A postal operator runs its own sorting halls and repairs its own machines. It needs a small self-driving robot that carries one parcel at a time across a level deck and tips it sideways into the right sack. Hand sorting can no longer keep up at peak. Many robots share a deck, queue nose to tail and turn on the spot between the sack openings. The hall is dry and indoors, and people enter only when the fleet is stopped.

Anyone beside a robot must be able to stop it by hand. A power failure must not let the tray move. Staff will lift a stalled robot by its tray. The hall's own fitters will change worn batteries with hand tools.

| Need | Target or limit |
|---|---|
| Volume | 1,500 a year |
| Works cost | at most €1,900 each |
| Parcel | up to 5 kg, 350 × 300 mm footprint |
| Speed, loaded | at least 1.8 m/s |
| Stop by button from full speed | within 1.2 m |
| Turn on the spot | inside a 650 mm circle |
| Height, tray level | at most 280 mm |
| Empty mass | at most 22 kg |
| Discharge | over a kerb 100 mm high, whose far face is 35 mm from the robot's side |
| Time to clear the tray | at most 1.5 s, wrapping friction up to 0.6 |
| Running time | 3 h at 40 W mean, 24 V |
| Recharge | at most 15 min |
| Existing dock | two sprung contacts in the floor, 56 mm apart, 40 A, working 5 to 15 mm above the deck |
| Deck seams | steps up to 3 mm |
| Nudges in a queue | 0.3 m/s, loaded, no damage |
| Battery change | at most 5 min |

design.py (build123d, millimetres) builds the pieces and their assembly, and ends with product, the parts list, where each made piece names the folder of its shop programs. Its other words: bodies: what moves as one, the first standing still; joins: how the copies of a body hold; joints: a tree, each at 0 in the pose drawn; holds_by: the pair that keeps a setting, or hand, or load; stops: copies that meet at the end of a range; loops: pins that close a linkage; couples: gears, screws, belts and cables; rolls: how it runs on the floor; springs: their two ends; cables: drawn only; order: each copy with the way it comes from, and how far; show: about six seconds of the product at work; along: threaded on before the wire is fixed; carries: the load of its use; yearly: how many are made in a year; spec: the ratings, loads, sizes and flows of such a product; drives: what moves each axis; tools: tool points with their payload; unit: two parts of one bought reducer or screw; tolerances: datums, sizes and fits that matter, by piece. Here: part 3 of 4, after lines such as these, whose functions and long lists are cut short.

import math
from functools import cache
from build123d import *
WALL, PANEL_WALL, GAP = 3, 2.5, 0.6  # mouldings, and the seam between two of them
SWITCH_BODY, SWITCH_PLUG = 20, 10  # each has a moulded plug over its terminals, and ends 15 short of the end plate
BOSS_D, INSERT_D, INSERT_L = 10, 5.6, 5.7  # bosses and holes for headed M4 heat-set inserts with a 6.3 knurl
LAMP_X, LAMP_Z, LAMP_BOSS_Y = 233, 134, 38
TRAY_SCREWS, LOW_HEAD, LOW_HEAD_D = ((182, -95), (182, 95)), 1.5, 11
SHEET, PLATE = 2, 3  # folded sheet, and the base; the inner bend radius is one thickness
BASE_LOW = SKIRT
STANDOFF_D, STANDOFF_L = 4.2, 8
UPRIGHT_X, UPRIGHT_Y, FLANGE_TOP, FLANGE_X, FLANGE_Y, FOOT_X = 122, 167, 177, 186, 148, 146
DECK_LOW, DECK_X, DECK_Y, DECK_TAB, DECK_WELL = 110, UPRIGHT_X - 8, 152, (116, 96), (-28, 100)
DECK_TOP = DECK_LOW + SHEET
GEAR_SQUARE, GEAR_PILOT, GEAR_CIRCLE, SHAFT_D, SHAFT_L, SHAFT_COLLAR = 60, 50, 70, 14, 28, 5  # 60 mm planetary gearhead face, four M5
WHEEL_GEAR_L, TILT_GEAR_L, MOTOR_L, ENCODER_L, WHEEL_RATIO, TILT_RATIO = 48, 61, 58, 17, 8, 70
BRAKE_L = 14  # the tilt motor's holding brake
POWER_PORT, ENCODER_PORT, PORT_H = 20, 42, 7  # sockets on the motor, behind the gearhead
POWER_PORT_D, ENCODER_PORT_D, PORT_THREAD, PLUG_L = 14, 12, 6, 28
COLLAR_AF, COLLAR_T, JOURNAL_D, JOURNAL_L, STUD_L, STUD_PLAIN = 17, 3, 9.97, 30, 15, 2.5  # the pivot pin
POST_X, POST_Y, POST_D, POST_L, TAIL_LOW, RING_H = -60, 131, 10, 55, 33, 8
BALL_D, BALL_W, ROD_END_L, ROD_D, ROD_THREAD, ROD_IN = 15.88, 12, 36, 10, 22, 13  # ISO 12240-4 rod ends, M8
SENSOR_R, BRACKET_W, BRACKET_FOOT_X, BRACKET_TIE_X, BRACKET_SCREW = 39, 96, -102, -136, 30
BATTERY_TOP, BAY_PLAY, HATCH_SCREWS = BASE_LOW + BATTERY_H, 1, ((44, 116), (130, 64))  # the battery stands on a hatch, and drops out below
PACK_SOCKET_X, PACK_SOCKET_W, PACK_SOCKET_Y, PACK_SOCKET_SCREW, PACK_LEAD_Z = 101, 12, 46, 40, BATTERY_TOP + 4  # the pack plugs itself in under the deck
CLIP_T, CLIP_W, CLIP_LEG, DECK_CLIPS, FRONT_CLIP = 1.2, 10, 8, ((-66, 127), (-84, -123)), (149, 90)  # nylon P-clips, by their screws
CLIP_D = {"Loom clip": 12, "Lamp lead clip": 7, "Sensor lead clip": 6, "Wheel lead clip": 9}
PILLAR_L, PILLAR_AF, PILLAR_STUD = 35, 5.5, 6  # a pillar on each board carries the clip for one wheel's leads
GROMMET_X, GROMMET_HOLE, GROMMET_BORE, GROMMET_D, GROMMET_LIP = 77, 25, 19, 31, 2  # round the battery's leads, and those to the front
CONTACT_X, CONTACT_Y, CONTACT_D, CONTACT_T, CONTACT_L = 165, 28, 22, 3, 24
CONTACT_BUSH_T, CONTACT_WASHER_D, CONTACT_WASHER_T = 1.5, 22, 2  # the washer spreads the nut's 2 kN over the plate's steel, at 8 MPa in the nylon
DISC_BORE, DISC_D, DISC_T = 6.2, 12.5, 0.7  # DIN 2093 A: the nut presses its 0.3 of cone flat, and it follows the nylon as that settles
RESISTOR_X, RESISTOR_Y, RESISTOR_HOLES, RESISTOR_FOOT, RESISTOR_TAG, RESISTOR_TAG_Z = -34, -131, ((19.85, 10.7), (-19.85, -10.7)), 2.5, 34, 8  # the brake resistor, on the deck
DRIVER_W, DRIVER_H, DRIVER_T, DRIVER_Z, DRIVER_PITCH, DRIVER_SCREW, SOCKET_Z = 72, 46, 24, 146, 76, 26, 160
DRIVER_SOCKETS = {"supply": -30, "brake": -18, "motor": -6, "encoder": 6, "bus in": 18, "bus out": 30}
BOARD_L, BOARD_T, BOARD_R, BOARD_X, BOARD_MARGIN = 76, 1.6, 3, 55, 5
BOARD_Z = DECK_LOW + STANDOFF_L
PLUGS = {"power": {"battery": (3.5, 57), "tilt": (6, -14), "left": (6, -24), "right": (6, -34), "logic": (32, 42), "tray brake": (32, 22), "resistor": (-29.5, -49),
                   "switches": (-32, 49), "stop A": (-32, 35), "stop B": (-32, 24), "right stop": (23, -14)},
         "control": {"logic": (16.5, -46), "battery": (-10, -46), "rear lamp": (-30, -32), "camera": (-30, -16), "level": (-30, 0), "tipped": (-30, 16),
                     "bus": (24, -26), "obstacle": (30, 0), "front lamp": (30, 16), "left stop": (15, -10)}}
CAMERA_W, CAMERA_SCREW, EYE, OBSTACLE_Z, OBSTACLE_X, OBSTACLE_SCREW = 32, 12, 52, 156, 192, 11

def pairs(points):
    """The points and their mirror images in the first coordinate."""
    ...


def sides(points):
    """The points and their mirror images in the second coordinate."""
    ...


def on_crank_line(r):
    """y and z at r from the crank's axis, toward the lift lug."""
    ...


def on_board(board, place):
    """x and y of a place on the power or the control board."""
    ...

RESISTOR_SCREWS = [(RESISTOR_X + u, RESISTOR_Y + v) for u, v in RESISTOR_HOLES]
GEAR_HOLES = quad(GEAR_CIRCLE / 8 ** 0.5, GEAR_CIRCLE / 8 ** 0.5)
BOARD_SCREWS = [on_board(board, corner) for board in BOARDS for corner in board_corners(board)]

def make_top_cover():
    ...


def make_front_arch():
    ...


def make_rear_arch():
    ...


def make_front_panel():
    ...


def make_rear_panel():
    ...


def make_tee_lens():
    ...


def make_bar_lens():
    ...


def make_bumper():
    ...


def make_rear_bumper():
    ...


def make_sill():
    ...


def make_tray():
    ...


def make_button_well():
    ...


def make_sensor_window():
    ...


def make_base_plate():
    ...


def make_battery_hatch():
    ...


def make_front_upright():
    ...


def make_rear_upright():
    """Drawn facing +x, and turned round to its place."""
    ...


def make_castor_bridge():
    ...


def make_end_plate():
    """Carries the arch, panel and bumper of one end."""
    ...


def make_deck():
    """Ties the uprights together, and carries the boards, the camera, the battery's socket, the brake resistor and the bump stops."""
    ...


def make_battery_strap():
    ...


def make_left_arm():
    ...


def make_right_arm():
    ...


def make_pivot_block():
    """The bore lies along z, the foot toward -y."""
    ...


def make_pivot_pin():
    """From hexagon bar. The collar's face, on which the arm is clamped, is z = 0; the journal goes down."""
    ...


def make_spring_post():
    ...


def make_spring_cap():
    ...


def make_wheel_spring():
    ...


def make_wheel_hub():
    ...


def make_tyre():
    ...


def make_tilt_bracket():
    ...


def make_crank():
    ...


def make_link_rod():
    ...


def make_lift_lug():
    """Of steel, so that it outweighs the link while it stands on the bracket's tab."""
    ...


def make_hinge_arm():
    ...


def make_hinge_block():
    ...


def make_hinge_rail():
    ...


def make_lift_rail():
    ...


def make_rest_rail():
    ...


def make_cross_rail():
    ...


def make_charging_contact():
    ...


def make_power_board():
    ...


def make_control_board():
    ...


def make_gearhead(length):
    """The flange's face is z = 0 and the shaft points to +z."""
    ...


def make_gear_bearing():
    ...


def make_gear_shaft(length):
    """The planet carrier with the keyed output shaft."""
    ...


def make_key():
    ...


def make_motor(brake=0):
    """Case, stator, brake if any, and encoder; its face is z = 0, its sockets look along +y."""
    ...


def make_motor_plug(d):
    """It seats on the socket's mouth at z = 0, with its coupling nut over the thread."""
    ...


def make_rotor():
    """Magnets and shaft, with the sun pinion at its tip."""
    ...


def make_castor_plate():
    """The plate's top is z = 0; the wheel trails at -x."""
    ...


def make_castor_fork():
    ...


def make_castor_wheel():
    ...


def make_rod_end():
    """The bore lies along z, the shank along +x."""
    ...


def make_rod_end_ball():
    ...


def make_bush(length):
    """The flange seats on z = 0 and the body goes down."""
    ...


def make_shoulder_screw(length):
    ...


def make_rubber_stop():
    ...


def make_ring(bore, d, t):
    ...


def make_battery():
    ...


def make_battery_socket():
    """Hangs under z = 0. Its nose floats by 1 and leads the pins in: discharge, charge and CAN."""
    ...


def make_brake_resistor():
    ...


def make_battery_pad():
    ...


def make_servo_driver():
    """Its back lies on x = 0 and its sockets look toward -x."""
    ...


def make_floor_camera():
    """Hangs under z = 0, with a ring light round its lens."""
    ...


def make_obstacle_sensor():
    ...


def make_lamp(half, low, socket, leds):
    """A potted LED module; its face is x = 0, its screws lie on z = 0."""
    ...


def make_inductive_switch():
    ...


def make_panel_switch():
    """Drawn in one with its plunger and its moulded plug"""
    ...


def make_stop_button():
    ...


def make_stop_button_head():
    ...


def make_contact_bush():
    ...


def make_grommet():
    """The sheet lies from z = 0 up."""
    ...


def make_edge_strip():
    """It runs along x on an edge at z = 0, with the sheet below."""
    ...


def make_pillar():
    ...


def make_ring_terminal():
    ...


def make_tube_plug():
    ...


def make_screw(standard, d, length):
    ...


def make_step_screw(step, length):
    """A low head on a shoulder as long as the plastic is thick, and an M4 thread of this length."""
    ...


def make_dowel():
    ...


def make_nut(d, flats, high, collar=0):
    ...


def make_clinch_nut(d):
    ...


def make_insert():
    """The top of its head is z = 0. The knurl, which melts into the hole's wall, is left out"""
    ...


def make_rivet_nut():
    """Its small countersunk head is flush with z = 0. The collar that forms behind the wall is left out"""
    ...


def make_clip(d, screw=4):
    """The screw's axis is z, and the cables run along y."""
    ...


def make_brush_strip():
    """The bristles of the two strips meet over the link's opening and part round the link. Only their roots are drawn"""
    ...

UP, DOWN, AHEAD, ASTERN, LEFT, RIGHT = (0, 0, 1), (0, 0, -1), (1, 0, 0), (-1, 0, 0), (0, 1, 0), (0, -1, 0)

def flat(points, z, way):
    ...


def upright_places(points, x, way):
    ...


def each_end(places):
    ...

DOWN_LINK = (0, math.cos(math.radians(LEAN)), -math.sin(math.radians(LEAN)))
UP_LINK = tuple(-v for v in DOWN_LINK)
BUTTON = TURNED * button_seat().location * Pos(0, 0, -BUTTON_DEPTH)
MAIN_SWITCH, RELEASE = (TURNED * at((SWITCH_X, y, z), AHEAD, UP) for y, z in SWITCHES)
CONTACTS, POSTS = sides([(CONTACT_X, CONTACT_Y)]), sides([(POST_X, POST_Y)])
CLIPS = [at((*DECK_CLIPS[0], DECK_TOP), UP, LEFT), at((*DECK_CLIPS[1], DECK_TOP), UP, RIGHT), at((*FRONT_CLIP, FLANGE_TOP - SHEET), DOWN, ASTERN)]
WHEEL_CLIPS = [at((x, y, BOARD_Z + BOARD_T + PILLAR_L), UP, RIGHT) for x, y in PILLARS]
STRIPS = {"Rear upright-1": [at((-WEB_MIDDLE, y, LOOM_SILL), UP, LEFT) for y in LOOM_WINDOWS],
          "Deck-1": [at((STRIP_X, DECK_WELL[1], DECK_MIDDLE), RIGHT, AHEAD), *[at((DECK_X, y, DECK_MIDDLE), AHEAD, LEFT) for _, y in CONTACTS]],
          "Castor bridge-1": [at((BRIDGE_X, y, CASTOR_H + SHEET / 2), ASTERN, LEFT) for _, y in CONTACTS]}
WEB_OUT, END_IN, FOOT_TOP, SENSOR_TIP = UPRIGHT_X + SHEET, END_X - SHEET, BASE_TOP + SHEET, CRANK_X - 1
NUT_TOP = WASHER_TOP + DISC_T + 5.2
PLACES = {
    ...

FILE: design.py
    "Lamp screw": each_end(upright_places(pairs([(LAMP_BOSS_Y, LAMP_Z)]), LAMP_X - 2.5, ASTERN)),
    "Board screw": flat(BOARD_SCREWS, BOARD_Z + BOARD_T, UP), "Camera screw": flat(sides([(0, CAMERA_SCREW)]), DECK_TOP, UP),
    "Socket screw": flat(sides([(PACK_SOCKET_X, PACK_SOCKET_SCREW)]), DECK_TOP, UP), "Resistor screw": flat(RESISTOR_SCREWS, DECK_TOP + RESISTOR_FOOT, UP),
    "Sensor screw": flat(sides([(OBSTACLE_X, OBSTACLE_SCREW)]), OBSTACLE_Z - SHEET, DOWN),
    "Hatch screw": flat(sides(HATCH_SCREWS), BASE_LOW - SHEET, DOWN), "Clip screw": [clip * Pos(0, 0, 2 * CLIP_T + 0.2) for clip in CLIPS],
    "Pillar screw": [clip * Pos(0, 0, 2 * CLIP_T + 0.2) for clip in WHEEL_CLIPS],
}


def copies(name, shape):
    return [place * shape for place in PLACES[name]]


if __name__ == "__main__":
    assembly = Compound(children=[
        *copies("Top cover", make_top_cover()),  # Top cover
        *copies("Front arch", make_front_arch()),  # Front arch
        *copies("Rear arch", make_rear_arch()),  # Rear arch
        *copies("Front panel", make_front_panel()),  # Front panel
        *copies("Rear panel", make_rear_panel()),  # Rear panel
        *copies("Tee lens", make_tee_lens()),  # Tee lens
        *copies("Bar lens", make_bar_lens()),  # Bar lens
        *copies("Bumper", make_bumper()),  # Bumper
        *copies("Rear bumper", make_rear_bumper()),  # Rear bumper
        *copies("Sill", make_sill()),  # Sill
        *copies("Tray", make_tray()),  # Tray
        *copies("Sensor window", make_sensor_window()),  # Sensor window
        *copies("Button well", make_button_well()),  # Button well
        *copies("Stop button", make_stop_button()),  # Stop button
        *copies("Stop button head", make_stop_button_head()),  # Stop button head
        *copies("Hinge arm", make_hinge_arm()),  # Hinge arm
        *copies("Hinge rail", make_hinge_rail()),  # Hinge rail
        *copies("Cross rail", make_cross_rail()),  # Cross rail
        *copies("Rest rail", make_rest_rail()),  # Rest rail
        *copies("Tyre", make_tyre()),  # Tyre
        *copies("Base plate", make_base_plate()),  # Base plate
        *copies("Front upright", make_front_upright()),  # Front upright
        *copies("Rear upright", make_rear_upright()),  # Rear upright
        *copies("Deck", make_deck()),  # Deck
        *copies("Battery strap", make_battery_strap()),  # Battery strap
        *copies("Tilt bracket", make_tilt_bracket()),  # Tilt bracket
        *copies("Castor bridge", make_castor_bridge()),  # Castor bridge
        *copies("End plate", make_end_plate()),  # End plate
        *copies("Left arm", make_left_arm()),  # Left arm
        *copies("Right arm", make_right_arm()),  # Right arm
        *copies("Pivot block", make_pivot_block()),  # Pivot block
        *copies("Pivot pin", make_pivot_pin()),  # Pivot pin
        *copies("Spring post", make_spring_post()),  # Spring post
        *copies("Wheel spring", make_wheel_spring()),  # Wheel spring
        *copies("Spring cap", make_spring_cap()),  # Spring cap
        *copies("Key", make_key()),  # Key
        *copies("Wheel hub", make_wheel_hub()),  # Wheel hub
        *copies("Castor plate", make_castor_plate()),  # Castor plate
        *copies("Castor fork", make_castor_fork()),  # Castor fork
        *copies("Castor wheel", make_castor_wheel()),  # Castor wheel
        *copies("Crank", make_crank()),  # Crank
        *copies("Rod end", make_rod_end()),  # Rod end
        *copies("Rod end ball", make_rod_end_ball()),  # Rod end ball
        *copies("Link rod", make_link_rod()),  # Link rod
        *copies("Lift lug", make_lift_lug()),  # Lift lug
        *copies("Hinge block", make_hinge_block()),  # Hinge block
        *copies("Lift rail", make_lift_rail()),  # Lift rail
        *copies("Tube plug", make_tube_plug()),  # Tube plug
        *copies("Battery", make_battery()),  # Battery
        *copies("Battery socket", make_battery_socket()),  # Battery socket
        *copies("Brake resistor", make_brake_resistor()),  # Brake resistor
        *copies("Battery pad", make_battery_pad()),  # Battery pad
        *copies("Servo driver", make_servo_driver()),  # Servo driver
        *copies("Power board", make_power_board()),  # Power board
        *copies("Control board", make_control_board()),  # Control board
        *copies("Floor camera", make_floor_camera()),  # Floor camera
        *copies("Battery hatch", make_battery_hatch()),  # Battery hatch
        *copies("Brush strip", make_brush_strip()),  # Brush strip
        *copies("Obstacle sensor", make_obstacle_sensor()),  # Obstacle sensor
        *copies("Inductive switch", make_inductive_switch()),  # Inductive switch
        *copies("Main switch", make_panel_switch()),  # Main switch
        *copies("Brake release", make_panel_switch()),  # Brake release
        *copies("Charging contact", make_charging_contact()),  # Charging contact
        *copies("Contact bush", make_contact_bush()),  # Contact bush
        *copies("Contact washer", make_ring(6.6, CONTACT_WASHER_D, CONTACT_WASHER_T)),  # Contact washer
        *copies("Contact spring washer", make_ring(DISC_BORE, DISC_D, DISC_T)),  # Contact spring washer
        *copies("Ring terminal", make_ring_terminal()),  # Ring terminal
        *copies("Wheel gearhead", make_gearhead(WHEEL_GEAR_L)),  # Wheel gearhead
        *copies("Wheel gearhead shaft", make_gear_shaft(WHEEL_GEAR_L)),  # Wheel gearhead shaft
        *copies("Wheel gearhead bearing", make_gear_bearing()),  # Wheel gearhead bearing
        *copies("Wheel motor", make_motor()),  # Wheel motor
        *copies("Wheel motor rotor", make_rotor()),  # Wheel motor rotor
        *copies("Tilt gearhead", make_gearhead(TILT_GEAR_L)),  # Tilt gearhead
        *copies("Tilt gearhead shaft", make_gear_shaft(TILT_GEAR_L)),  # Tilt gearhead shaft
        *copies("Tilt gearhead bearing", make_gear_bearing()),  # Tilt gearhead bearing
        *copies("Tilt motor", make_motor(BRAKE_L)),  # Tilt motor
        *copies("Tilt motor rotor", make_rotor()),  # Tilt motor rotor
        *copies("Motor plug", make_motor_plug(POWER_PORT_D)),  # Motor plug
        *copies("Encoder plug", make_motor_plug(ENCODER_PORT_D)),  # Encoder plug
        *copies("Front lamp", make_lamp(44, -26, 21, ((-20, 11), (0, 11), (20, 11), (0, -2), (0, -16)))),  # Front lamp
        *copies("Rear lamp", make_lamp(100, -6, 53, tuple((y, 11) for y in range(-90, 91, 20)))),  # Rear lamp
        *copies("Pivot bush", make_bush(7)),  # Pivot bush
        *copies("Hinge bush", make_bush(10)),  # Hinge bush
        *copies("Hinge bolt", make_shoulder_screw(12)),  # Hinge bolt
        *copies("Bump stop", make_rubber_stop()),  # Bump stop
        *copies("Rest pad", make_rubber_stop()),  # Rest pad
        *copies("Droop stop", make_ring(POST_D + 0.4, 22, RING_H)),  # Droop stop
        *copies("Hub washer", make_ring(5.5, 18, 2)),  # Hub washer
        *copies("Pivot washer", make_ring(5.5, 18, 2)),  # Pivot washer
        *copies("Dowel", make_dowel()),  # Dowel
        *copies("Pivot nut", make_nut(8, 13, 6.8, 2.4)),  # Pivot nut
        *copies("Link nut", make_nut(8, 13, 4)),  # Link nut
        *copies("Switch nut", make_nut(8, 13, 4)),  # Switch nut
        *copies("Stop button nut", make_nut(16, 19, 4)),  # Stop button nut
        *copies("Main switch nut", make_nut(22, 25, 3)),  # Main switch nut
        *copies("Brake release nut", make_nut(22, 25, 3)),  # Brake release nut
        *copies("Contact nut", make_nut(6, 10, 5.2)),  # Contact nut
        *copies("Terminal nut", make_nut(6, 10, 5.2, 1.8)),  # Terminal nut
        *copies("Board standoff", make_ring(3, STANDOFF_D, STANDOFF_L)),  # Board standoff
        *copies("Rivet nut", make_rivet_nut()),  # Rivet nut
        *copies("Loom clip", make_clip(CLIP_D["Loom clip"])),  # Loom clip
        *copies("Lamp lead clip", make_clip(CLIP_D["Lamp lead clip"])),  # Lamp lead clip
        *copies("Sensor lead clip", make_clip(CLIP_D["Sensor lead clip"])),  # Sensor lead clip

        *copies("Wheel lead clip", make_clip(CLIP_D["Wheel lead clip"], 3)),  # Wheel lead clip
        *copies("Clip pillar", make_pillar()),  # Clip pillar
        *copies("Grommet", make_grommet()),  # Grommet
        *copies("Edge strip", make_edge_strip()),  # Edge strip
        *copies("Shell insert", make_insert()),  # Shell insert
        *copies("Sill insert", make_insert()),  # Sill insert
        *copies("Upright foot nut", make_clinch_nut(5)),  # Upright foot nut
        *copies("Bridge foot nut", make_clinch_nut(5)),  # Bridge foot nut
        *copies("End foot nut", make_clinch_nut(5)),  # End foot nut
        *copies("Strap nut", make_clinch_nut(5)),  # Strap nut
        *copies("Bracket foot nut", make_clinch_nut(5)),  # Bracket foot nut
        *copies("Hatch nut", make_clinch_nut(5)),  # Hatch nut
        *copies("Bracket tie nut", make_clinch_nut(4)),  # Bracket tie nut
        *copies("Cover nut", make_clinch_nut(4)),  # Cover nut
        *copies("End tie nut", make_clinch_nut(4)),  # End tie nut
        *copies("Castor nut", make_clinch_nut(4)),  # Castor nut
        *copies("Deck nut", make_clinch_nut(4)),  # Deck nut
        *copies("Clip nut", make_clinch_nut(4)),  # Clip nut
        *copies("Resistor nut", make_clinch_nut(3)),  # Resistor nut
        *copies("Rest pad nut", make_clinch_nut(6)),  # Rest pad nut
        *copies("Bump stop nut", make_clinch_nut(6)),  # Bump stop nut
        *copies("Upright screw", make_screw("ISO7380", 5, 8)),  # Upright screw
        *copies("Bridge screw", make_screw("ISO7380", 5, 8)),  # Bridge screw
        *copies("End foot screw", make_screw("ISO7380", 5, 8)),  # End foot screw
        *copies("Strap screw", make_screw("ISO7380", 5, 8)),  # Strap screw
        *copies("Hatch screw", make_screw("ISO7380", 5, 8)),  # Hatch screw
        *copies("Bracket foot screw", make_screw("ISO7380", 5, 10)),  # Bracket foot screw
        *copies("Pivot block screw", make_screw("ISO7380", 5, 12)),  # Pivot block screw
        *copies("Post screw", make_screw("ISO7380", 5, 12)),  # Post screw
        *copies("Gearhead screw", make_screw("ISO7380", 5, 12)),  # Gearhead screw
        *copies("Hinge block screw", make_screw("ISO7380", 5, 12)),  # Hinge block screw
        *copies("Spring cap screw", make_screw("ISO7380", 5, 16)),  # Spring cap screw
        *copies("Cradle screw", make_screw("ISO4762", 5, 10)),  # Cradle screw
        *copies("Bracket tie screw", make_screw("ISO7380", 4, 8)),  # Bracket tie screw
        *copies("Cover screw", make_step_screw(PANEL_WALL, 6)),  # Cover screw
        *copies("End tie screw", make_screw("ISO7380", 4, 8)),  # End tie screw
        *copies("Deck screw", make_screw("ISO7380", 4, 8)),  # Deck screw
        *copies("Shell screw", make_screw("ISO7380", 4, 8)),  # Shell screw
        *copies("Sill screw", make_screw("ISO7380", 4, 8)),  # Sill screw
        *copies("Clip screw", make_screw("ISO7380", 4, 8)),  # Clip screw
        *copies("Board screw", make_screw("ISO7380", 3, 6)),  # Board screw
        *copies("Camera screw", make_screw("ISO7380", 3, 6)),  # Camera screw
        *copies("Sensor screw", make_screw("ISO7380", 3, 6)),  # Sensor screw
        *copies("Socket screw", make_screw("ISO7380", 3, 6)),  # Socket screw
        *copies("Resistor screw", make_screw("ISO7380", 3, 8)),  # Resistor screw
        *copies("Pillar screw", make_screw("ISO7380", 3, 8)),  # Pillar screw
        *copies("Lamp screw", make_screw("TAPPING", 2.9, 9.5)),  # Lamp screw
        *copies("Tray screw, locking patch", make_step_screw(WALL - LOW_HEAD, 10)),  # Tray screw, locking patch
        *copies("Castor screw, thread lock", make_screw("ISO7380", 4, 8)),  # Castor screw, thread lock
        *copies("Driver screw, thread lock", make_screw("ISO7380", 4, 8)),  # Driver screw, thread lock
        *copies("Hub screw, thread lock", make_screw("ISO7380", 5, 12)),  # Hub screw, thread lock
        *copies("Pivot screw, thread lock", make_screw("ISO7380", 5, 12)),  # Pivot screw, thread lock
        *copies("Crank set screw, thread lock", make_screw("ISO4026", 5, 8)),  # Crank set screw, thread lock
        *copies("Link bolt, thread lock", make_screw("ISO7380", 8, 25)),  # Link bolt, thread lock
    ])


# ---- The product
def each(name, *numbers):
    return [f"{name}-{k}" for k in numbers or range(1, len(PLACES[name]) + 1)]


def share(name, k, of=2):
    """The copies that belong to end, side or unit k."""
    count = len(PLACES[name]) // of
    return each(name, *range(k * count + 1, (k + 1) * count + 1))


def xyz(vector):
    return [round(v, 3) + 0.0 for v in Vector(vector)]


def axis_of(copy):
    name, _, number = copy.rpartition("-")
    return xyz(Plane(PLACES[name][int(number) - 1]).z_dir)


def put(names, way=UP, travel=200):
    return {"put": [names] if isinstance(names, str) else names, "from": xyz(way), "travel": travel}


def drive_in(*lists, travel=20):
    """Screws, nuts, bushes and inserts go in along their own axes."""
    ways = {}
    for copy in [c for names in lists for c in names]:
        ways.setdefault(tuple(axis_of(copy)), []).append(copy)
    return [put(names, way, travel) for way, names in ways.items()]


def group(name, first, *steps):
    return {"group": name, "steps": [{"put": [first] if isinstance(first, str) else first}, *steps]}


def made(material, finish):
    return {"material": material, "finish": finish}


def thread(d, start, end, male=False, pitch=None):
    return {"male": male, "d": d, "pitch": pitch or {3: 0.5, 4: 0.7, 5: 0.8, 6: 1, 8: 1.25}[d], "from": list(start), "to": list(end)}


def unit(name, material, finish, grams, *threads):
    return {"bought": name, "material": material, "finish": finish, "grams": grams, **({"threads": list(threads)} if threads else {})}


def gearmotor(use, ratio, torque, length, grams, brake=False):
    held = "spring-applied holding brake 0.32 N m, " if brake else ""
    name = f"brushless servo gear motor 24 V 100 W 3000 rpm, 1000-line encoder and Hall sensors, {held}planetary gearbox {ratio}:1, {torque} N m"
    mouth = GEAR_SQUARE / 2 + PORT_H
    sockets = [thread(d, (0, mouth, -z), (0, mouth - PORT_H, -z), True, 1) for z, d in ((POWER_PORT, POWER_PORT_D), (ENCODER_PORT, ENCODER_PORT_D))]
    return {f"{use} gearhead": unit(name, "aluminium", "aluminium", grams, *[thread(5, (u, v, 0), (u, v, -9)) for u, v in GEAR_HOLES]),
            f"{use} gearhead shaft": unit(name, "steel", "steel", 4 * length, thread(5, (0, 0, SHAFT_L), (0, 0, SHAFT_L - 14))),
            f"{use} gearhead bearing": unit(name, "bearing steel", "steel", 39),
            f"{use} motor": unit(name, "aluminium", "black paint", 630 if brake else 520, *sockets), f"{use} motor rotor": unit(name, "steel", "steel", 140)}


YELLOW, CHARCOAL, BLACK = "#e6a80c plastic", "#303236 plastic", "#17181b plastic"
PAINTED, ALLOY, ZINC = made("mild steel S235", "black paint"), made("aluminium 6061-T6", "aluminium"), made("mild steel S235", "zinc steel")
MADE = {
    **dict.fromkeys(("Top cover", "Front panel", "Rear panel"), made("ABS", YELLOW)),
    **dict.fromkeys(("Front arch", "Rear arch", "Sill"), made("ABS", CHARCOAL)),
    **dict.fromkeys(("Bumper", "Rear bumper", "Tray", "Button well"), made("ABS", BLACK)),
    **dict.fromkeys(("Tee lens", "Bar lens"), made("PC", "#5ff0b4 plastic")),
    "Sensor window": made("acrylic", "#0a0a0c plastic"),  # black, clear to infrared
    **dict.fromkeys(("Base plate", "Front upright", "Rear upright", "Hinge rail", "Lift rail", "Rest rail", "Cross rail"), PAINTED),
    **dict.fromkeys(("Castor bridge", "Tilt bracket", "Left arm", "Right arm", "Crank"), ZINC), **dict.fromkeys(("Hinge block", "Lift lug"), made("mild steel S235", "blackened steel")),
    **dict.fromkeys(("Deck", "End plate", "Battery strap", "Battery hatch"), made("aluminium 5052-H32", "aluminium")),
    **dict.fromkeys(("Pivot block", "Spring cap"), ALLOY),
    "Hinge arm": made("aluminium 6061-T6", "black paint"),
    "Pivot pin": {**made("free-cutting steel 11SMnPb30", "zinc steel"),
                  "threads": [thread(8, (0, 0, STUD_L), (0, 0, STUD_PLAIN), True), thread(5, (0, 0, -COLLAR_T - JOURNAL_L), (0, 0, 12 - COLLAR_T - JOURNAL_L))]},
    **dict.fromkeys(("Spring post", "Link rod"), made("free-cutting steel 11SMnPb30", "zinc steel")),
    "Wheel spring": made("spring steel", "steel"), "Wheel hub": made("aluminium A380", "aluminium"), "Tyre": made("TPU", "dark grey plastic"),
    "Charging contact": made("copper", "nickel"), "Power board": made("FR4", "green"), "Control board": made("FR4", "green"),
}
# Screws that go into metal get medium thread lock; those in the mouldings' inserts have a dry nylon patch, since the liquid crazes ABS.
STANDARD = {
    "ISO7380 M5x8": ("Upright screw", "Bridge screw", "End foot screw", "Strap screw", "Hatch screw"), "ISO7380 M5x10": ("Bracket foot screw",),
    "ISO7380 M5x12": ("Pivot block screw", "Post screw", "Gearhead screw", "Hinge block screw", "Hub screw, thread lock", "Pivot screw, thread lock"), "ISO7380 M5x16": ("Spring cap screw",),
    "ISO7380 M4x8": ("Bracket tie screw", "End tie screw", "Castor screw, thread lock", "Deck screw", "Driver screw, thread lock", "Shell screw", "Sill screw", "Clip screw"),
    "ISO7380 M3x6": ("Board screw", "Camera screw", "Sensor screw", "Socket screw"), "ISO7380 M3x8": ("Resistor screw", "Pillar screw"), "TAPPING 2.9x9.5": ("Lamp screw",),
    "ISO4762 M5x10": ("Cradle screw",), "ISO7380 M8x25": ("Link bolt, thread lock",), "ISO4026 M5x8": ("Crank set screw, thread lock",),
    "CLINCH M5": ("Upright foot nut", "Bridge foot nut", "End foot nut", "Strap nut", "Bracket foot nut", "Hatch nut"),
    "CLINCH M4": ("Bracket tie nut", "Cover nut", "End tie nut", "Castor nut", "Deck nut", "Clip nut"), "CLINCH M6": ("Rest pad nut", "Bump stop nut"),
    "CLINCH M3": ("Resistor nut",), "STANDOFF M3x8": ("Board standoff",), "ISO2338 4x10": ("Dowel",),
    "ISO7040 M8": ("Pivot nut",), "ISO4035 M8": ("Link nut",), "ISO4035 M8x1": ("Switch nut",), "ISO7040 M6": ("Terminal nut",),
}
CASTOR, ROD_END = "swivel castor, top plate 46 x 46, 40 x 18 polyurethane, sealed ball bearings, 30 kg", "female rod end M8, right-hand, bore 8, 10 kN, ISO 12240-4 series K"
STOP = "latching stop push button 16 mm, red 24 mm mushroom head, push to lock and push again to release, 2 NC, 24 V 3 A"
MAIN, FREE = (f"{action} push switch 22 mm, 1 NO, 24 V 3 A, with moulded plug" for action in ("latching", "momentary"))
BOUGHT = {
    **gearmotor("Wheel", WHEEL_RATIO, 2.3, WHEEL_GEAR_L, 270), **gearmotor("Tilt", TILT_RATIO, 18, TILT_GEAR_L, 390, brake=True),
    "Castor plate": unit(CASTOR, "zinc steel", "zinc steel", 55), "Castor fork": unit(CASTOR, "zinc steel", "zinc steel", 48), "Castor wheel": unit(CASTOR, "polyurethane", "dark grey plastic", 32),
    "Rod end": unit(ROD_END, "zinc steel", "zinc steel", 33, thread(8, (ROD_END_L, 0, 0), (ROD_END_L - 16, 0, 0))), "Rod end ball": unit(ROD_END, "bearing steel", "chrome", 10),
    **{name: unit(f"flanged plain bush 10 x 12 x {length}, flange 18, plastic", "filled pa6 with solid lubricant", "dark grey plastic", 0.7) for name, length in (("Pivot bush", 7), ("Hinge bush", 10))},
    "Hinge bolt": unit("ISO 7379 shoulder bolt, shoulder 10 by 12, thread M8 with locking patch, class 12.9", "alloy steel", "blackened steel", 23, thread(8, (0, 0, -12), (0, 0, -25), True)),
    **dict.fromkeys(("Shell insert", "Sill insert"), unit("headed heat-set insert M4 x 5.7, knurl 6.3 for a 5.6 hole, head 7.1 x 0.8", "brass", "brass", 0.9, thread(4, (0, 0, 0), (0, 0, -INSERT_L)))),
    **dict.fromkeys(("Bump stop", "Rest pad"), unit("rubber stop 20 x 20, one stud M6 x 10", "rubber", "black rubber", 14, thread(6, (0, 0, 0), (0, 0, -10), True))),
    "Droop stop": unit("self-adhesive rubber ring 22 x 10.4 x 8, 70 Shore A", "rubber", "black rubber", 3),
    "Key": unit("parallel key 5 x 5 x 18, DIN 6885 A", "steel", "steel", 3.3),
    **dict.fromkeys(("Hub washer", "Pivot washer"), unit("washer 5.5 x 18 x 2, ISO 7094", "zinc steel", "zinc steel", 3.6)),
    "Rivet nut": unit("blind rivet nut M4, small countersunk head, knurled, sheet 0.5-3, steel", "zinc steel", "zinc steel", 1.1, thread(4, (0, 0, -4), (0, 0, -9))),
    "Tube plug": unit("square tube plug 15 x 15", "LDPE", BLACK, 1),
    "Battery": unit("lithium titanate battery 24 V 6 Ah 144 Wh, 10S4P, with protection board, thermistor, 40 A charge switch, CAN, blind-mate connector and sunk folding grip", "ABS", "#2456a8 plastic", 2200),
    "Battery socket": unit("floating blind-mate battery connector, 4 power pins 50 A, 3 signal pins, with leads", "pa6", BLACK, 35, *[thread(3, (0, y, 0), (0, y, -7)) for y in (-PACK_SOCKET_SCREW, PACK_SOCKET_SCREW)]),
    "Brake resistor": unit("aluminium-housed wirewound resistor 2.2 ohm 50 W", "aluminium", "aluminium", 32),
    "Battery pad": unit("self-adhesive EPDM foam strip 20 x 3, 180 long", "foam", "black foam", 2),
    "Servo driver": unit("brushless servo driver 24 V, 8 A rated, 20 A peak, encoder input, brake output, stop input with its own braking ramp, CAN", "aluminium", "dark grey paint", 120, *[thread(4, (0, y, 0), (-8, y, 0)) for y in (-DRIVER_SCREW, DRIVER_SCREW)]),
    "Floor camera": unit("floor code camera with ring light 5 V 1.5 W, serial", "aluminium", "black paint", 35, *[thread(3, (0, y, 0), (0, y, -7)) for y in (-CAMERA_SCREW, CAMERA_SCREW)]),
    "Obstacle sensor": unit("infrared time-of-flight obstacle sensor 5 V 0.4 W, 0.2 to 8 m, serial", "ABS", BLACK, 12, *[thread(3, (0, y, 0), (0, y, 7)) for y in (-OBSTACLE_SCREW, OBSTACLE_SCREW)]),
    "Front lamp": unit("RGB LED module 24 V 0.5 W", "PC", "white plastic", 14), "Rear lamp": unit("RGB LED bar 24 V 1 W", "PC", "white plastic", 18),
    "Inductive switch": unit("inductive proximity switch M8 x 1, 24 V, NPN, 2 mm", "stainless steel", "steel", 12, thread(8, (0, 0, 0), (0, 0, -30), True, 1)),
    "Stop button": unit(STOP, "pa6", BLACK, 8, thread(16, (0, 0, 0), (0, 0, -10), True, 1)), "Stop button head": unit(STOP, "pa6", "#c0281e plastic", 5),
    "Stop button nut": unit(STOP, "pa6", "grey plastic", 1.5, thread(16, (0, 0, 0), (0, 0, 4), False, 1)),
    **{name: unit(kind, "stainless steel", "blackened steel", 24, thread(22, (0, 0, 0), (0, 0, -16), True, 1)) for name, kind in (("Main switch", MAIN), ("Brake release", FREE))},
    **{f"{name} nut": unit(kind, "stainless steel", "steel", 4, thread(22, (0, 0, 0), (0, 0, 3), False, 1)) for name, kind in (("Main switch", MAIN), ("Brake release", FREE))},
    **{name: unit(f"keyed circular cable plug M{d} x 1, straight, {pins}", "pa6", BLACK, 12, thread(d, (0, 0, 0), (0, 0, -PORT_THREAD), False, 1))
       for name, d, pins in (("Motor plug", POWER_PORT_D, "6 pins, 15 A"), ("Encoder plug", ENCODER_PORT_D, "12 pins, 1.5 A"))},
    **{name: unit(f"low-head step screw M4 x {length}, step 7 x {step}, head 11 x 1.5, with locking patch", "alloy steel", "blackened steel", 2.3, thread(4, (0, 0, -step), (0, 0, -step - length), True))
       for name, step, length in (("Tray screw, locking patch", WALL - LOW_HEAD, 10), ("Cover screw", PANEL_WALL, 6))},
    **{name: {**unit(f"nylon P-clip {d} mm, 10 wide, M{3 if name == 'Wheel lead clip' else 4}, black", "pa6", BLACK, 0.7), "flexible": True} for name, d in CLIP_D.items()},
    "Clip pillar": unit("hexagon standoff M3 x 35, male-female, 5.5 across flats, steel", "zinc steel", "zinc steel", 7, thread(3, (0, 0, 0), (0, 0, -PILLAR_STUD), True), thread(3, (0, 0, PILLAR_L), (0, 0, PILLAR_L - 8))),
    "Grommet": {**unit("rubber grommet for a 25 mm hole, 25 x 19, 2 mm panel", "rubber", "black rubber", 3), "flexible": True},
    "Edge strip": unit("self-adhesive EPDM edge strip, U section 4 x 6 for 2 mm sheet, 40 long", "rubber", "black rubber", 0.7),
    "Brush strip": unit("self-adhesive brush strip, back 8 x 3, 80 long, nylon bristles 25", "pa6", BLACK, 3),
    "Contact nut": {"bought": "ISO4032 M6", "material": "brass", "finish": "brass"},  # it carries the charging current
    "Contact washer": unit("washer 6.6 x 22 x 2, ISO 7094", "zinc steel", "zinc steel", 5.4), "Contact spring washer": unit("conical washer for M6, 12.5 x 0.7, 850 N when pressed flat", "spring steel", "blackened steel", 0.5),
    "Contact bush": unit("insulating shoulder washer M6, 26 x 12", "PA6", "white plastic", 1), "Ring terminal": unit("ring terminal M6, 6 mm2", "copper", "tin", 3),
}

SIDES = ("left", "right")
SHELL = (("Front arch-1", "Front panel-1", "Bumper-1"), ("Rear arch-1", "Rear panel-1", "Rear bumper-1"))
UPRIGHTS = ("Front upright-1", "Rear upright-1")
# What is set into each piece before it is fitted. In the painted sheet the nuts are clinched before the powder coat, with their threads masked
PRESSED = {
    **{UPRIGHTS[k]: share("Upright foot nut", k) + share("Cover nut", k) + share("Rest pad nut", k) + (each("Clip nut", 3), each("Bracket tie nut"))[k] for k in (0, 1)},
    **{f"Castor bridge-{k + 1}": share("Bridge foot nut", k) + share("Castor nut", k) for k in (0, 1)},
    **{f"End plate-{k + 1}": share("End foot nut", k) + share("End tie nut", k) for k in (0, 1)},
    **{shell: share("Shell insert", 3 * k + j, 6) for k in (0, 1) for j, shell in enumerate(SHELL[k])},
    **{f"Sill-{k + 1}": share("Sill insert", k) for k in (0, 1)},
    **{f"Pivot block-{k + 1}": share("Pivot bush", k) + each("Dowel", 2 * k + 1, 2 * k + 2) for k in (0, 1)}, "Lift lug-1": ["Dowel-5"],
    **{f"Hinge arm-{k + 1}": share("Hinge bush", k) for k in (0, 1)},
    **{f"Cross rail-{k + 1}": share("Rivet nut", k) + share("Tube plug", k) for k in (0, 1)},
    "Base plate-1": each("Hatch nut"), "Deck-1": each("Deck nut") + each("Bump stop nut") + each("Clip nut", 1, 2) + each("Resistor nut") + each("Board standoff"),
    "Battery strap-1": each("Strap nut"), "Tilt bracket-1": each("Bracket foot nut"),
}
STRIP_HOSTS = {f"Edge strip-{n}": host for n, host in enumerate((host for host, places in STRIPS.items() for _ in places), 1)}
LONG_RAILS = ("Hinge rail-1", "Lift rail-1", "Rest rail-1")


def strips_on(copy):
    return drive_in([strip for strip, host in STRIP_HOSTS.items() if host == copy], travel=12)


def fitted(copy, name=None, *steps):
    return group(name or copy.lower(), copy, *drive_in(PRESSED[copy], travel=12), *strips_on(copy), *steps)


def gearmotor_parts(use, k):
    return [f"{use} {part}-{k + 1}" for part in ("gearhead", "gearhead shaft", "motor", "motor rotor")] + each(f"{use} gearhead bearing", 2 * k + 1, 2 * k + 2)


def drive_steps(k):
    out, side, n = (LEFT, RIGHT)[k], SIDES[k], k + 1
    inward = (RIGHT, LEFT)[k]
    return [group(f"{side} wheel", f"Wheel hub-{n}", {"put": [f"Tyre-{n}"], "in_place": "poured"}),  # injected round the hub
            fitted(f"Pivot block-{n}"),
            group(f"{side} drive", f"{side.title()} arm-1", put(gearmotor_parts("Wheel", k), inward, 60), *drive_in(share("Gearhead screw", k, 3)), put(f"Key-{n}", (ASTERN, AHEAD)[k], 30),
                  put(f"@{side} wheel", out, 60), put(f"Hub washer-{n}", out, 30), *drive_in([f"Hub screw, thread lock-{n}"], travel=30),
                  put(f"Pivot pin-{n}", inward, 30), *drive_in([f"Pivot nut-{n}"]),
                  put(f"@pivot block-{n}", inward, 60), put(f"Pivot washer-{n}", inward, 20), *drive_in([f"Pivot screw, thread lock-{n}"])),
            put(f"Droop stop-{n}"), put(f"@{side} drive"), *drive_in(share("Pivot block screw", k)), put(f"Spring post-{n}"), *drive_in([f"Post screw-{n}"]),
            put(f"Wheel spring-{n}"), put(f"Spring cap-{n}"), *drive_in([f"Spring cap screw-{n}"])]


def upright_steps(k):
    out, n = (AHEAD, ASTERN)[k], k + 1
    grommet = [] if k else [put("Grommet-2", AHEAD, 20)]
    return [fitted(f"Hinge arm-{n}"),
            fitted(UPRIGHTS[k], None, *grommet, put(f"Hinge block-{n}", out, 80), *drive_in(share("Hinge block screw", k), [f"Rest pad-{n}"]),
                   put(f"@hinge arm-{n}", RIGHT, 80), *drive_in([f"Hinge bolt-{n}"], travel=40)),
            put(f"@{UPRIGHTS[k].lower()}", *(((0, 0, 1), 200), (ASTERN, 160))[k]), *drive_in(share("Upright screw", k))]


def end_steps(k):
    out, inward, end, (arch, panel, bumper) = (AHEAD, ASTERN)[k], (ASTERN, AHEAD)[k], ("front", "rear")[k], SHELL[k]
    lens, lamp = (("Tee lens-1", "Front lamp-1"), ("Bar lens-1", "Rear lamp-1"))[k]
    brow = axis_of("Stop button-1")
    fittings = [put("Sensor window-1", AHEAD, 60)] if k == 0 else [put("Button well-1", brow, 40), put(["Stop button-1", "Stop button head-1"], brow, 60), *drive_in(["Stop button nut-1"], travel=32)]
    sensor = [] if k else [put("Obstacle sensor-1", UP, 40), *drive_in(each("Sensor screw"))]
    switch = [*drive_in(["Main switch-1", "Brake release-1"], travel=60), *drive_in(["Main switch nut-1", "Brake release nut-1"], travel=60)] if k else []
    screws = [drive_in(share("Shell screw", 3 * k + j, 6)) for j in range(3)]
    return [fitted(arch, None, *fittings), fitted(panel, None, put(lens, inward, 60), put(lamp, inward, 60), *drive_in(share("Lamp screw", k))), fitted(bumper, None, *switch),
            fitted(f"End plate-{k + 1}", f"{end} end", *sensor, put(f"@{arch.lower()}", out, 120), *screws[0], put(f"@{panel.lower()}", out, 80), *screws[1], put(f"@{bumper.lower()}", out, 80), *screws[2]),
            put(f"@{end} end", out, 140), *drive_in(share("End foot screw", k), share("End tie screw", k))]


def castor_steps(k):
    return [fitted(f"Castor bridge-{k + 1}"), put(f"@castor bridge-{k + 1}", (AHEAD, ASTERN)[k], 120), *drive_in(share("Bridge screw", k)),
            *[put([f"Castor {part}-{n}" for part in ("plate", "fork", "wheel")], DOWN, 70) for n in (2 * k + 1, 2 * k + 2)], *drive_in(share("Castor screw, thread lock", k), travel=50)]


ORDER = [
    {"put": ["Base plate-1"]}, *drive_in(each("Hatch nut")),
    fitted("Lift lug-1"),
    group("link", "Link rod-1", put("Link nut-1", DOWN_LINK, 30), put("Link nut-2", UP_LINK, 30), put(["Rod end-1", "Rod end ball-1"], DOWN_LINK, 30), put(["Rod end-2", "Rod end ball-2"], UP_LINK, 30),
          put("@lift lug-1", ASTERN, 30), *drive_in(["Link bolt, thread lock-2"], travel=40)),
    fitted("Tilt bracket-1", "tilt drive", put(gearmotor_parts("Tilt", 0), ASTERN, 100), *drive_in(share("Gearhead screw", 2, 3)), put(each("Inductive switch"), AHEAD, 50), *drive_in(each("Switch nut"), travel=40),
           put("Key-3", DOWN_LINK, 20), put("Crank-1", AHEAD, 40), *drive_in(["Crank set screw, thread lock-1"]), put("@link", UP, 140), *drive_in(["Link bolt, thread lock-1"], travel=40)),
    put("@tilt drive"), *drive_in(each("Bracket foot screw")),
    *upright_steps(1), *drive_in(each("Bracket tie screw")),
    *drive_steps(0), *drive_steps(1),
    fitted("Battery strap-1", None, put("Battery pad-1", DOWN, 100)), put("@battery strap-1"), *drive_in(each("Strap screw")),
    *upright_steps(0),
    *drive_in(each("Contact bush")), put(each("Charging contact"), DOWN, 40), *[put(each(name), UP, 40) for name in ("Contact washer", "Contact spring washer", "Contact nut")],
    group("deck", "Deck-1", *drive_in(each("Deck nut") + each("Bump stop nut") + each("Clip nut", 1, 2) + each("Resistor nut")), put(each("Board standoff"), DOWN, 20), *drive_in(each("Bump stop")), put("Floor camera-1", DOWN, 30), *drive_in(each("Camera screw")),
          put("Battery socket-1", DOWN, 30), *drive_in(each("Socket screw")), put("Grommet-1", UP, 20), *strips_on("Deck-1"), put("Brake resistor-1", UP, 30), *drive_in(each("Resistor screw")),
          put(["Power board-1", "Control board-1"], UP, 30), *drive_in(each("Board screw") + each("Clip pillar")),
          put(["Loom clip-1", "Lamp lead clip-1", *each("Wheel lead clip")], UP, 30), *drive_in(each("Clip screw", 1, 2) + each("Pillar screw"))),
    put("@deck", UP, 150), *drive_in(each("Deck screw")), *[put(each(name), UP, 40) for name in ("Ring terminal", "Terminal nut")],
    put(each("Servo driver"), UP, 100), *drive_in(each("Driver screw, thread lock")),
    put("Sensor lead clip-1", DOWN, 30), *drive_in(["Clip screw-3"]), *drive_in(each("Motor plug") + each("Encoder plug"), travel=15),
    *castor_steps(0), *castor_steps(1), *end_steps(0), *end_steps(1),
    *[step for k in (0, 1) for step in (fitted(f"Sill-{k + 1}"), put(f"@sill-{k + 1}", (LEFT, RIGHT)[k], 70), *drive_in(share("Sill screw", k)))],
    group("cover", "Top cover-1", put(each("Brush strip"), DOWN, 170)), put("@cover"), *drive_in(each("Cover screw")),
    group("cradle", "Cross rail-1", put(list(LONG_RAILS), ASTERN, 30), put("Cross rail-2", ASTERN, 30), *drive_in(each("Rivet nut"), each("Tube plug"))),
    put("@cradle", UP, 40), *drive_in(each("Cradle screw"), travel=30), put("Tray-1", UP, 60), *drive_in(each("Tray screw, locking patch")),
    put("Battery-1", DOWN, 120), put("Battery hatch-1", DOWN, 20), *drive_in(each("Hatch screw")),
]


def lead(d, finish, *corners, starts_on="chassis"):
    """A cable along these corners, each rounded to a little over three diameters."""
    spots = [Vector(c) for c in corners]
    ways = [(b - a).normalized() for a, b in zip(spots, spots[1:])]
    through = [[starts_on, xyz(spots[0]), xyz(ways[0])]]
    for spot, a, b in zip(spots[1:], ways, ways[1:]):
        reach = 3.3 * d * math.tan(math.radians(a.get_angle(b)) / 2)
        through += [["chassis", xyz(spot - a * reach), xyz(a)], ["chassis", xyz(spot + b * reach), xyz(b)]]
    return {"d": d, "finish": finish, "through": [*through, ["chassis", xyz(spots[-1]), xyz(ways[-1])]]}


def plug(board, name, height):
    """The way down into a plug of the power or the control board."""
    x, y = on_board(board, PLUGS[board][name])
    return [(x, y, height), (x, y, BOARD_Z + BOARD_T)]


def socket(drive, name, x):
    """The way into a socket of a servo driver."""
    y = {"left": DRIVER_PITCH, "tilt": 0, "right": -DRIVER_PITCH}[drive] + DRIVER_SOCKETS[name]
    return [(x, y, SOCKET_Z), (UPRIGHT_X - DRIVER_T - 5, y, SOCKET_Z)]


def port(name, k, reach):
    """Out of the back of a motor's plug."""
    return [(PLACES[name][k] * Pos(0, 0, PLUG_L + r)).position for r in (0, reach)]


def clipped(name, offset, start, end, k=0):
    """Straight through a clip, off its axis by offset (toward the screw, up from the seat)."""
    r = CLIP_D[name] / 2
    return [(PLACES[name][k] * Pos(offset[0] - r - CLIP_LEG, v, offset[1] + r + CLIP_T)).position for v in (start, end)]


def from_pack(y, height):
    """From the back of the battery's socket up through the deck's grommet."""
    return [(PACK_SOCKET_X - PACK_SOCKET_W / 2, y, PACK_LEAD_Z), (GROMMET_X, y, PACK_LEAD_Z), (GROMMET_X, y, height)]


def from_switch(place, rise):
    """Up from the plug of a switch in the rear bumper."""
    return [(place * Pos(8 + r, 0, -SWITCH_BODY - SWITCH_PLUG / 2)).position for r in (0, rise)]


def from_button(side):
    """From one of the stop button's two contacts."""
    return [(BUTTON * Pos(0, 4 * side, z)).position for z in (-29, -38)]


def from_sensor(side):
    return [(x, *on_crank_line(side * SENSOR_R)) for x in (SENSOR_END, SENSOR_END - 11)]


def to_resistor(end, height):
    x = RESISTOR_X + end * RESISTOR_TAG
    return [(x, RESISTOR_Y, height), (x, RESISTOR_Y, DECK_TOP + RESISTOR_TAG_Z + 1.5)]


def shifted(points, dx=0, dy=0):
    return [(x + dx, y + dy, z) for x, y, z in points]


RED_LEAD, BLACK_LEAD, GREY_LEAD, ORANGE_LEAD = "red rubber", "black rubber", "grey rubber", "orange rubber"
SENSOR_END, BARREL_Z, CHARGE_LEAD_X, CHARGE_LEAD_Z = SENSOR_TIP - 34, NUT_TOP + 3.5, 125.5, BATTERY_TOP + 6.5
# Rails
#   24 V, 15 A at full load and 25 A for a second: battery with its own short-circuit switch, blind-mate socket, and 0.1 m of lead through a grommet to the 20 A fuse on the
#     power board. Drawing the battery isolates everything.
#   24 V drive rail, the same current: through two changeover contactors in series on the power board, then by 1.5 mm2 pairs to the three servo drivers. A third relay
#     charges the rail through 6.8 ohms, for about half a second, and only on a new enable from the controller. Either contactor, as it drops, cuts the battery off
#     and lays the rail on the 2.2 ohm brake resistor. A reset or a lost supply drops both at once; more than 31 V on the rail drops the second.
#   24 V, 0.7 A: through a 2 A fuse and the main switch in the rear bumper, for the three coils, the tray's brake and, by the logic lead, the control board with its
#     converter, the two lamps and the two inductive switches. With the main switch off, both contactors are open and nothing draws current.
#   5 V, 1 A: converter on the control board, for the floor camera and the obstacle sensor. 3.3 V, 0.5 A: regulator behind it, for the controller, the gyro and the bus.
#   Charging, 40 A: the two contacts under the front, by 6 mm2 leads and the socket to the battery's charge switch.
# The stop is of category 1 (IEC 60204-1), in two channels: each contact of the button has its own lead, plug, controller input, timer and contactor. The controller halts
#   the tray, and the wheel drivers brake at 2.4 m/s2, which takes 1 m and 0.9 s from full speed. If only contact B opens, the controller orders the same braking
#   over the bus. Whatever the controller does, each timer drops its contactor after 1 to 1.4 s, and
#   releasing the button starts nothing. It compares the two inputs, and reads the rail behind each contactor before a start, so it sees a bridged or welded contact.
#   Contact A's line also runs to the stop input in each wheel driver's brake socket: to the right one from the power board, to the left one by the logic lead and a plain
#     track across the control board. When the line falls, the driver ignores the bus, brakes at 2.4 m/s2 by itself, and runs again only on a new enable.
#     In the tilt driver's plug this input is bridged to 24 V.
#   If the supply or the controller fails, the resistor alone stops the loaded robot in 1.8 m: 6.8 A and 32 N a tyre at first, which the tyres hold at a friction of 0.45.
# Each motor has a phase lead (5.5 A rated, 15 A peak) and an encoder lead to its own driver. The tilt motor's brake, 24 V 0.2 A, has two cores in its phase lead; it takes
#   its supply from the power board by the driver's brake socket, and the driver's open-drain output, which lets go when the drive rail falls, gives its return.
#   The release button in the rear bumper bridges that output: while it is held, about 50 N at the rim lifts the tray, with the drives dead.
# The drivers and the battery share one CAN bus with the control board.
# The camera and the obstacle sensor have a serial port each, the inductive switches an input each, the lamps a switched output for each colour.
# Plugs that carry 24 V are JST XH; those of the 5 V ports and the bus are JST PH, so that none goes into the other.
# Each lead is drawn as one strand, without its cores and its keyed plugs on the boards and drivers
CABLES = [
    lead(4, RED_LEAD, *from_pack(3.3, 153), *shifted(plug("power", "battery", 153), -3.6)),
    lead(4, BLACK_LEAD, *from_pack(-1, 148), *shifted(plug("power", "battery", 148), 3.6)),
    lead(3, RED_LEAD, *shifted(plug("power", "resistor", 146), -2)[::-1], *to_resistor(1, 146)),
    lead(3, BLACK_LEAD, *shifted(plug("power", "resistor", 151), 2)[::-1], *to_resistor(-1, 144)),
    *[lead(5, colour, *[(x, y, z) for x, z in ((CONTACT_X - 22, BARREL_Z), (CHARGE_LEAD_X, BARREL_Z), (CHARGE_LEAD_X, CHARGE_LEAD_Z), (PACK_SOCKET_X + PACK_SOCKET_W / 2, CHARGE_LEAD_Z))])
      for (_, y), colour in zip(CONTACTS, (RED_LEAD, BLACK_LEAD))],
    lead(5, RED_LEAD, *plug("power", "right", SOCKET_Z)[::-1], (86, -106, SOCKET_Z), socket("right", "supply", 0)[1]),
    lead(5, RED_LEAD, *plug("power", "tilt", 150)[::-1], (70, -64, 149), *socket("tilt", "supply", 73)),
    lead(5, RED_LEAD, *plug("power", "left", 177)[::-1], (60, 10, 177), *socket("left", "supply", 66)),
    lead(3, BLACK_LEAD, *plug("power", "tray brake", 142)[::-1], (80, -34, 146), *socket("tilt", "brake", 80)),
    lead(3, BLACK_LEAD, *plug("power", "right stop", SOCKET_Z)[::-1], socket("right", "brake", 0)[1]),
    lead(3, BLACK_LEAD, *plug("control", "left stop", SOCKET_Z)[::-1], socket("left", "brake", 0)[1]),
    # Each wheel lead rises in a loop that takes the arm's travel, and is held on its pillar
    *[lead(d, colour, *port(kind, k, rise), *clipped("Wheel lead clip", (0, off), -12, 14, k), *socket(side, name, 82), starts_on=f"{side} arm")
      for k, side in enumerate(SIDES) for d, colour, kind, name, rise, off in ((5, ORANGE_LEAD, "Motor plug", "motor", 60, 2), (4, GREY_LEAD, "Encoder plug", "encoder", 42, -2.5))],
    lead(5, ORANGE_LEAD, *port("Motor plug", 2, 14), (-140, 104, 146), *clipped("Loom clip", (-3, 1.7), 26, -26), (-14, 100, 150), (-16, 36, 168), *socket("tilt", "motor", 44)),
    lead(4, GREY_LEAD, *port("Encoder plug", 2, 16), (-146, 112, 152), *clipped("Loom clip", (1.4, 3.7), 26, -30), (-20, 110, 166), (-8, 42, 176), *socket("tilt", "encoder", 44)),
    lead(3, GREY_LEAD, *plug("control", "bus", 140)[::-1], (79, 94, 140), *socket("left", "bus in", 79)),
    lead(3, GREY_LEAD, *socket("left", "bus out", 80)[::-1], (80, 92, 175), (80, 32, 175), *socket("tilt", "bus in", 80)),
    lead(3, GREY_LEAD, *socket("tilt", "bus out", 74)[::-1], (74, -14, 172), *socket("right", "bus in", 80)),
    lead(3, GREY_LEAD, *from_pack(7, 134), *plug("control", "battery", 140)),
    lead(4, BLACK_LEAD, *plug("power", "logic", 144)[::-1], (90, 8, 144), *plug("control", "logic", 144)),
    lead(3, BLACK_LEAD, (0, 0, DECK_LOW + 6), (0, 0, 142), *plug("control", "camera", 142)),
    lead(3, BLACK_LEAD, *from_sensor(-1), (-113, 84, 84), (-110, 88, 121), (-104, 108, 120), *clipped("Loom clip", (-2.6, -3.7), 20, -30), (-28, 76, 140), (0, 71, 142), *plug("control", "level", 142)),
    lead(3, BLACK_LEAD, *from_sensor(1), (-114, -4, 164), (-114, 58, 164), (-114, 86, 128), (-106, 113, 121), *clipped("Loom clip", (1.4, -4.3), 18, -50), (6, 108, 142), *plug("control", "tipped", 142)),
    lead(3, BLACK_LEAD, (OBSTACLE_X - 13, 0, OBSTACLE_Z + 8), (161.5, 0, OBSTACLE_Z + 8), *clipped("Sensor lead clip", (-1.45, 0), -30, 22), (156, 136, 143), (85, 136, 143), *plug("control", "obstacle", 146)),
    lead(3, BLACK_LEAD, (LAMP_X - 7, 21, LAMP_Z), (170, 21, LAMP_Z), *clipped("Sensor lead clip", (1.45, 0), -34, 18), (150, 130, 137), (85, 130, 137), *plug("control", "front lamp", 138)),
    lead(3, BLACK_LEAD, (7 - LAMP_X, -53, LAMP_Z), (-180, -53, LAMP_Z), (-134, -98, 140), *clipped("Lamp lead clip", (0, 2), -16, 24), (-30, -96, 156), (-24, 36, 150), *plug("control", "rear lamp", 148)),
    lead(3, RED_LEAD, *from_switch(MAIN_SWITCH, 18), (-190, -48, 80), (-136, -108, 134), *clipped("Lamp lead clip", (1.7, -1), -16, 40), (-20, -100, 134), (-18, -36, 141), *shifted(plug("power", "switches", 146), 0, -2.5)),
    lead(3, BLACK_LEAD, *from_switch(RELEASE, 13), (-226, -34, 72), (-190, -38, 78), (-136, -102, 133), *clipped("Lamp lead clip", (-1.7, -1), -16, 30), (-25, -92, 130), (-24, -26, 138),
         *shifted(plug("power", "switches", 146), 0, 2.5)),
    lead(3, BLACK_LEAD, *from_button(1), (-140, 116, 133), *clipped("Loom clip", (4.3, 1.2), 26, -36), (-21, 96, 129), (-21, 10, 129), (-6, -40, 154), *plug("power", "stop A", 154)),
    lead(3, BLACK_LEAD, *from_button(-1), (-140, 122, 129), *clipped("Loom clip", (4, -2.1), 26, -34), (-17, 100, 125), (-16, 10, 123), (2, -30, 160), *plug("power", "stop B", 160)),
]


def hinge(name, on, moves, point, axis, **more):
    return {"name": name, "type": "hinge", "on": on, "moves": moves, "at": xyz(point), "axis": xyz(axis), **more}


product = {
    "name": "Parcel sorting robot with a side-tipping tray",
    "yearly": 1500,
    "pieces": {**{name: {"folder": name.lower().replace(" ", "_"), **how} for name, how in MADE.items()}, **BOUGHT,
               **{name: {"bought": size} for size, names in STANDARD.items() for name in names}},
    "bodies": {
        "chassis": ["Base plate-1"],
        **{f"{side} arm": [f"{side.title()} arm-1", *[c for name in ("Wheel gearhead", "Wheel gearhead bearing", "Wheel motor", "Pivot pin", "Pivot nut", "Pivot washer", "Pivot screw, thread lock") for c in share(name, k)],
                           *[c for name in ("Gearhead screw", "Motor plug", "Encoder plug") for c in share(name, k, 3)]]
           for k, side in enumerate(SIDES)},
        **{f"{side} wheel": [f"{name}-{k + 1}" for name in ("Wheel hub", "Tyre", "Wheel gearhead shaft", "Key", "Hub washer", "Hub screw, thread lock")] for k, side in enumerate(SIDES)},
        **{f"{side} rotor": [f"Wheel motor rotor-{k + 1}"] for k, side in enumerate(SIDES)},
        **{f"castor {part} {n}": [f"Castor {part}-{n}"] for n in range(1, 5) for part in ("fork", "wheel")},
        "crank": ["Crank-1", "Tilt gearhead shaft-1", "Key-3", "Crank set screw, thread lock-1", "Link bolt, thread lock-1", "Rod end ball-1"],
        "tilt rotor": ["Tilt motor rotor-1"],
        "link": ["Link rod-1", *each("Rod end"), *each("Link nut")],
        "tray": ["Tray-1", *LONG_RAILS, "Lift lug-1", "Dowel-5", "Link bolt, thread lock-2", "Rod end ball-2",
                 *[c for name in ("Cross rail", "Hinge arm", "Hinge bush", "Rivet nut", "Tube plug", "Tray screw, locking patch", "Cradle screw") for c in each(name)]],
        "stop button": ["Stop button head-1"],
    },
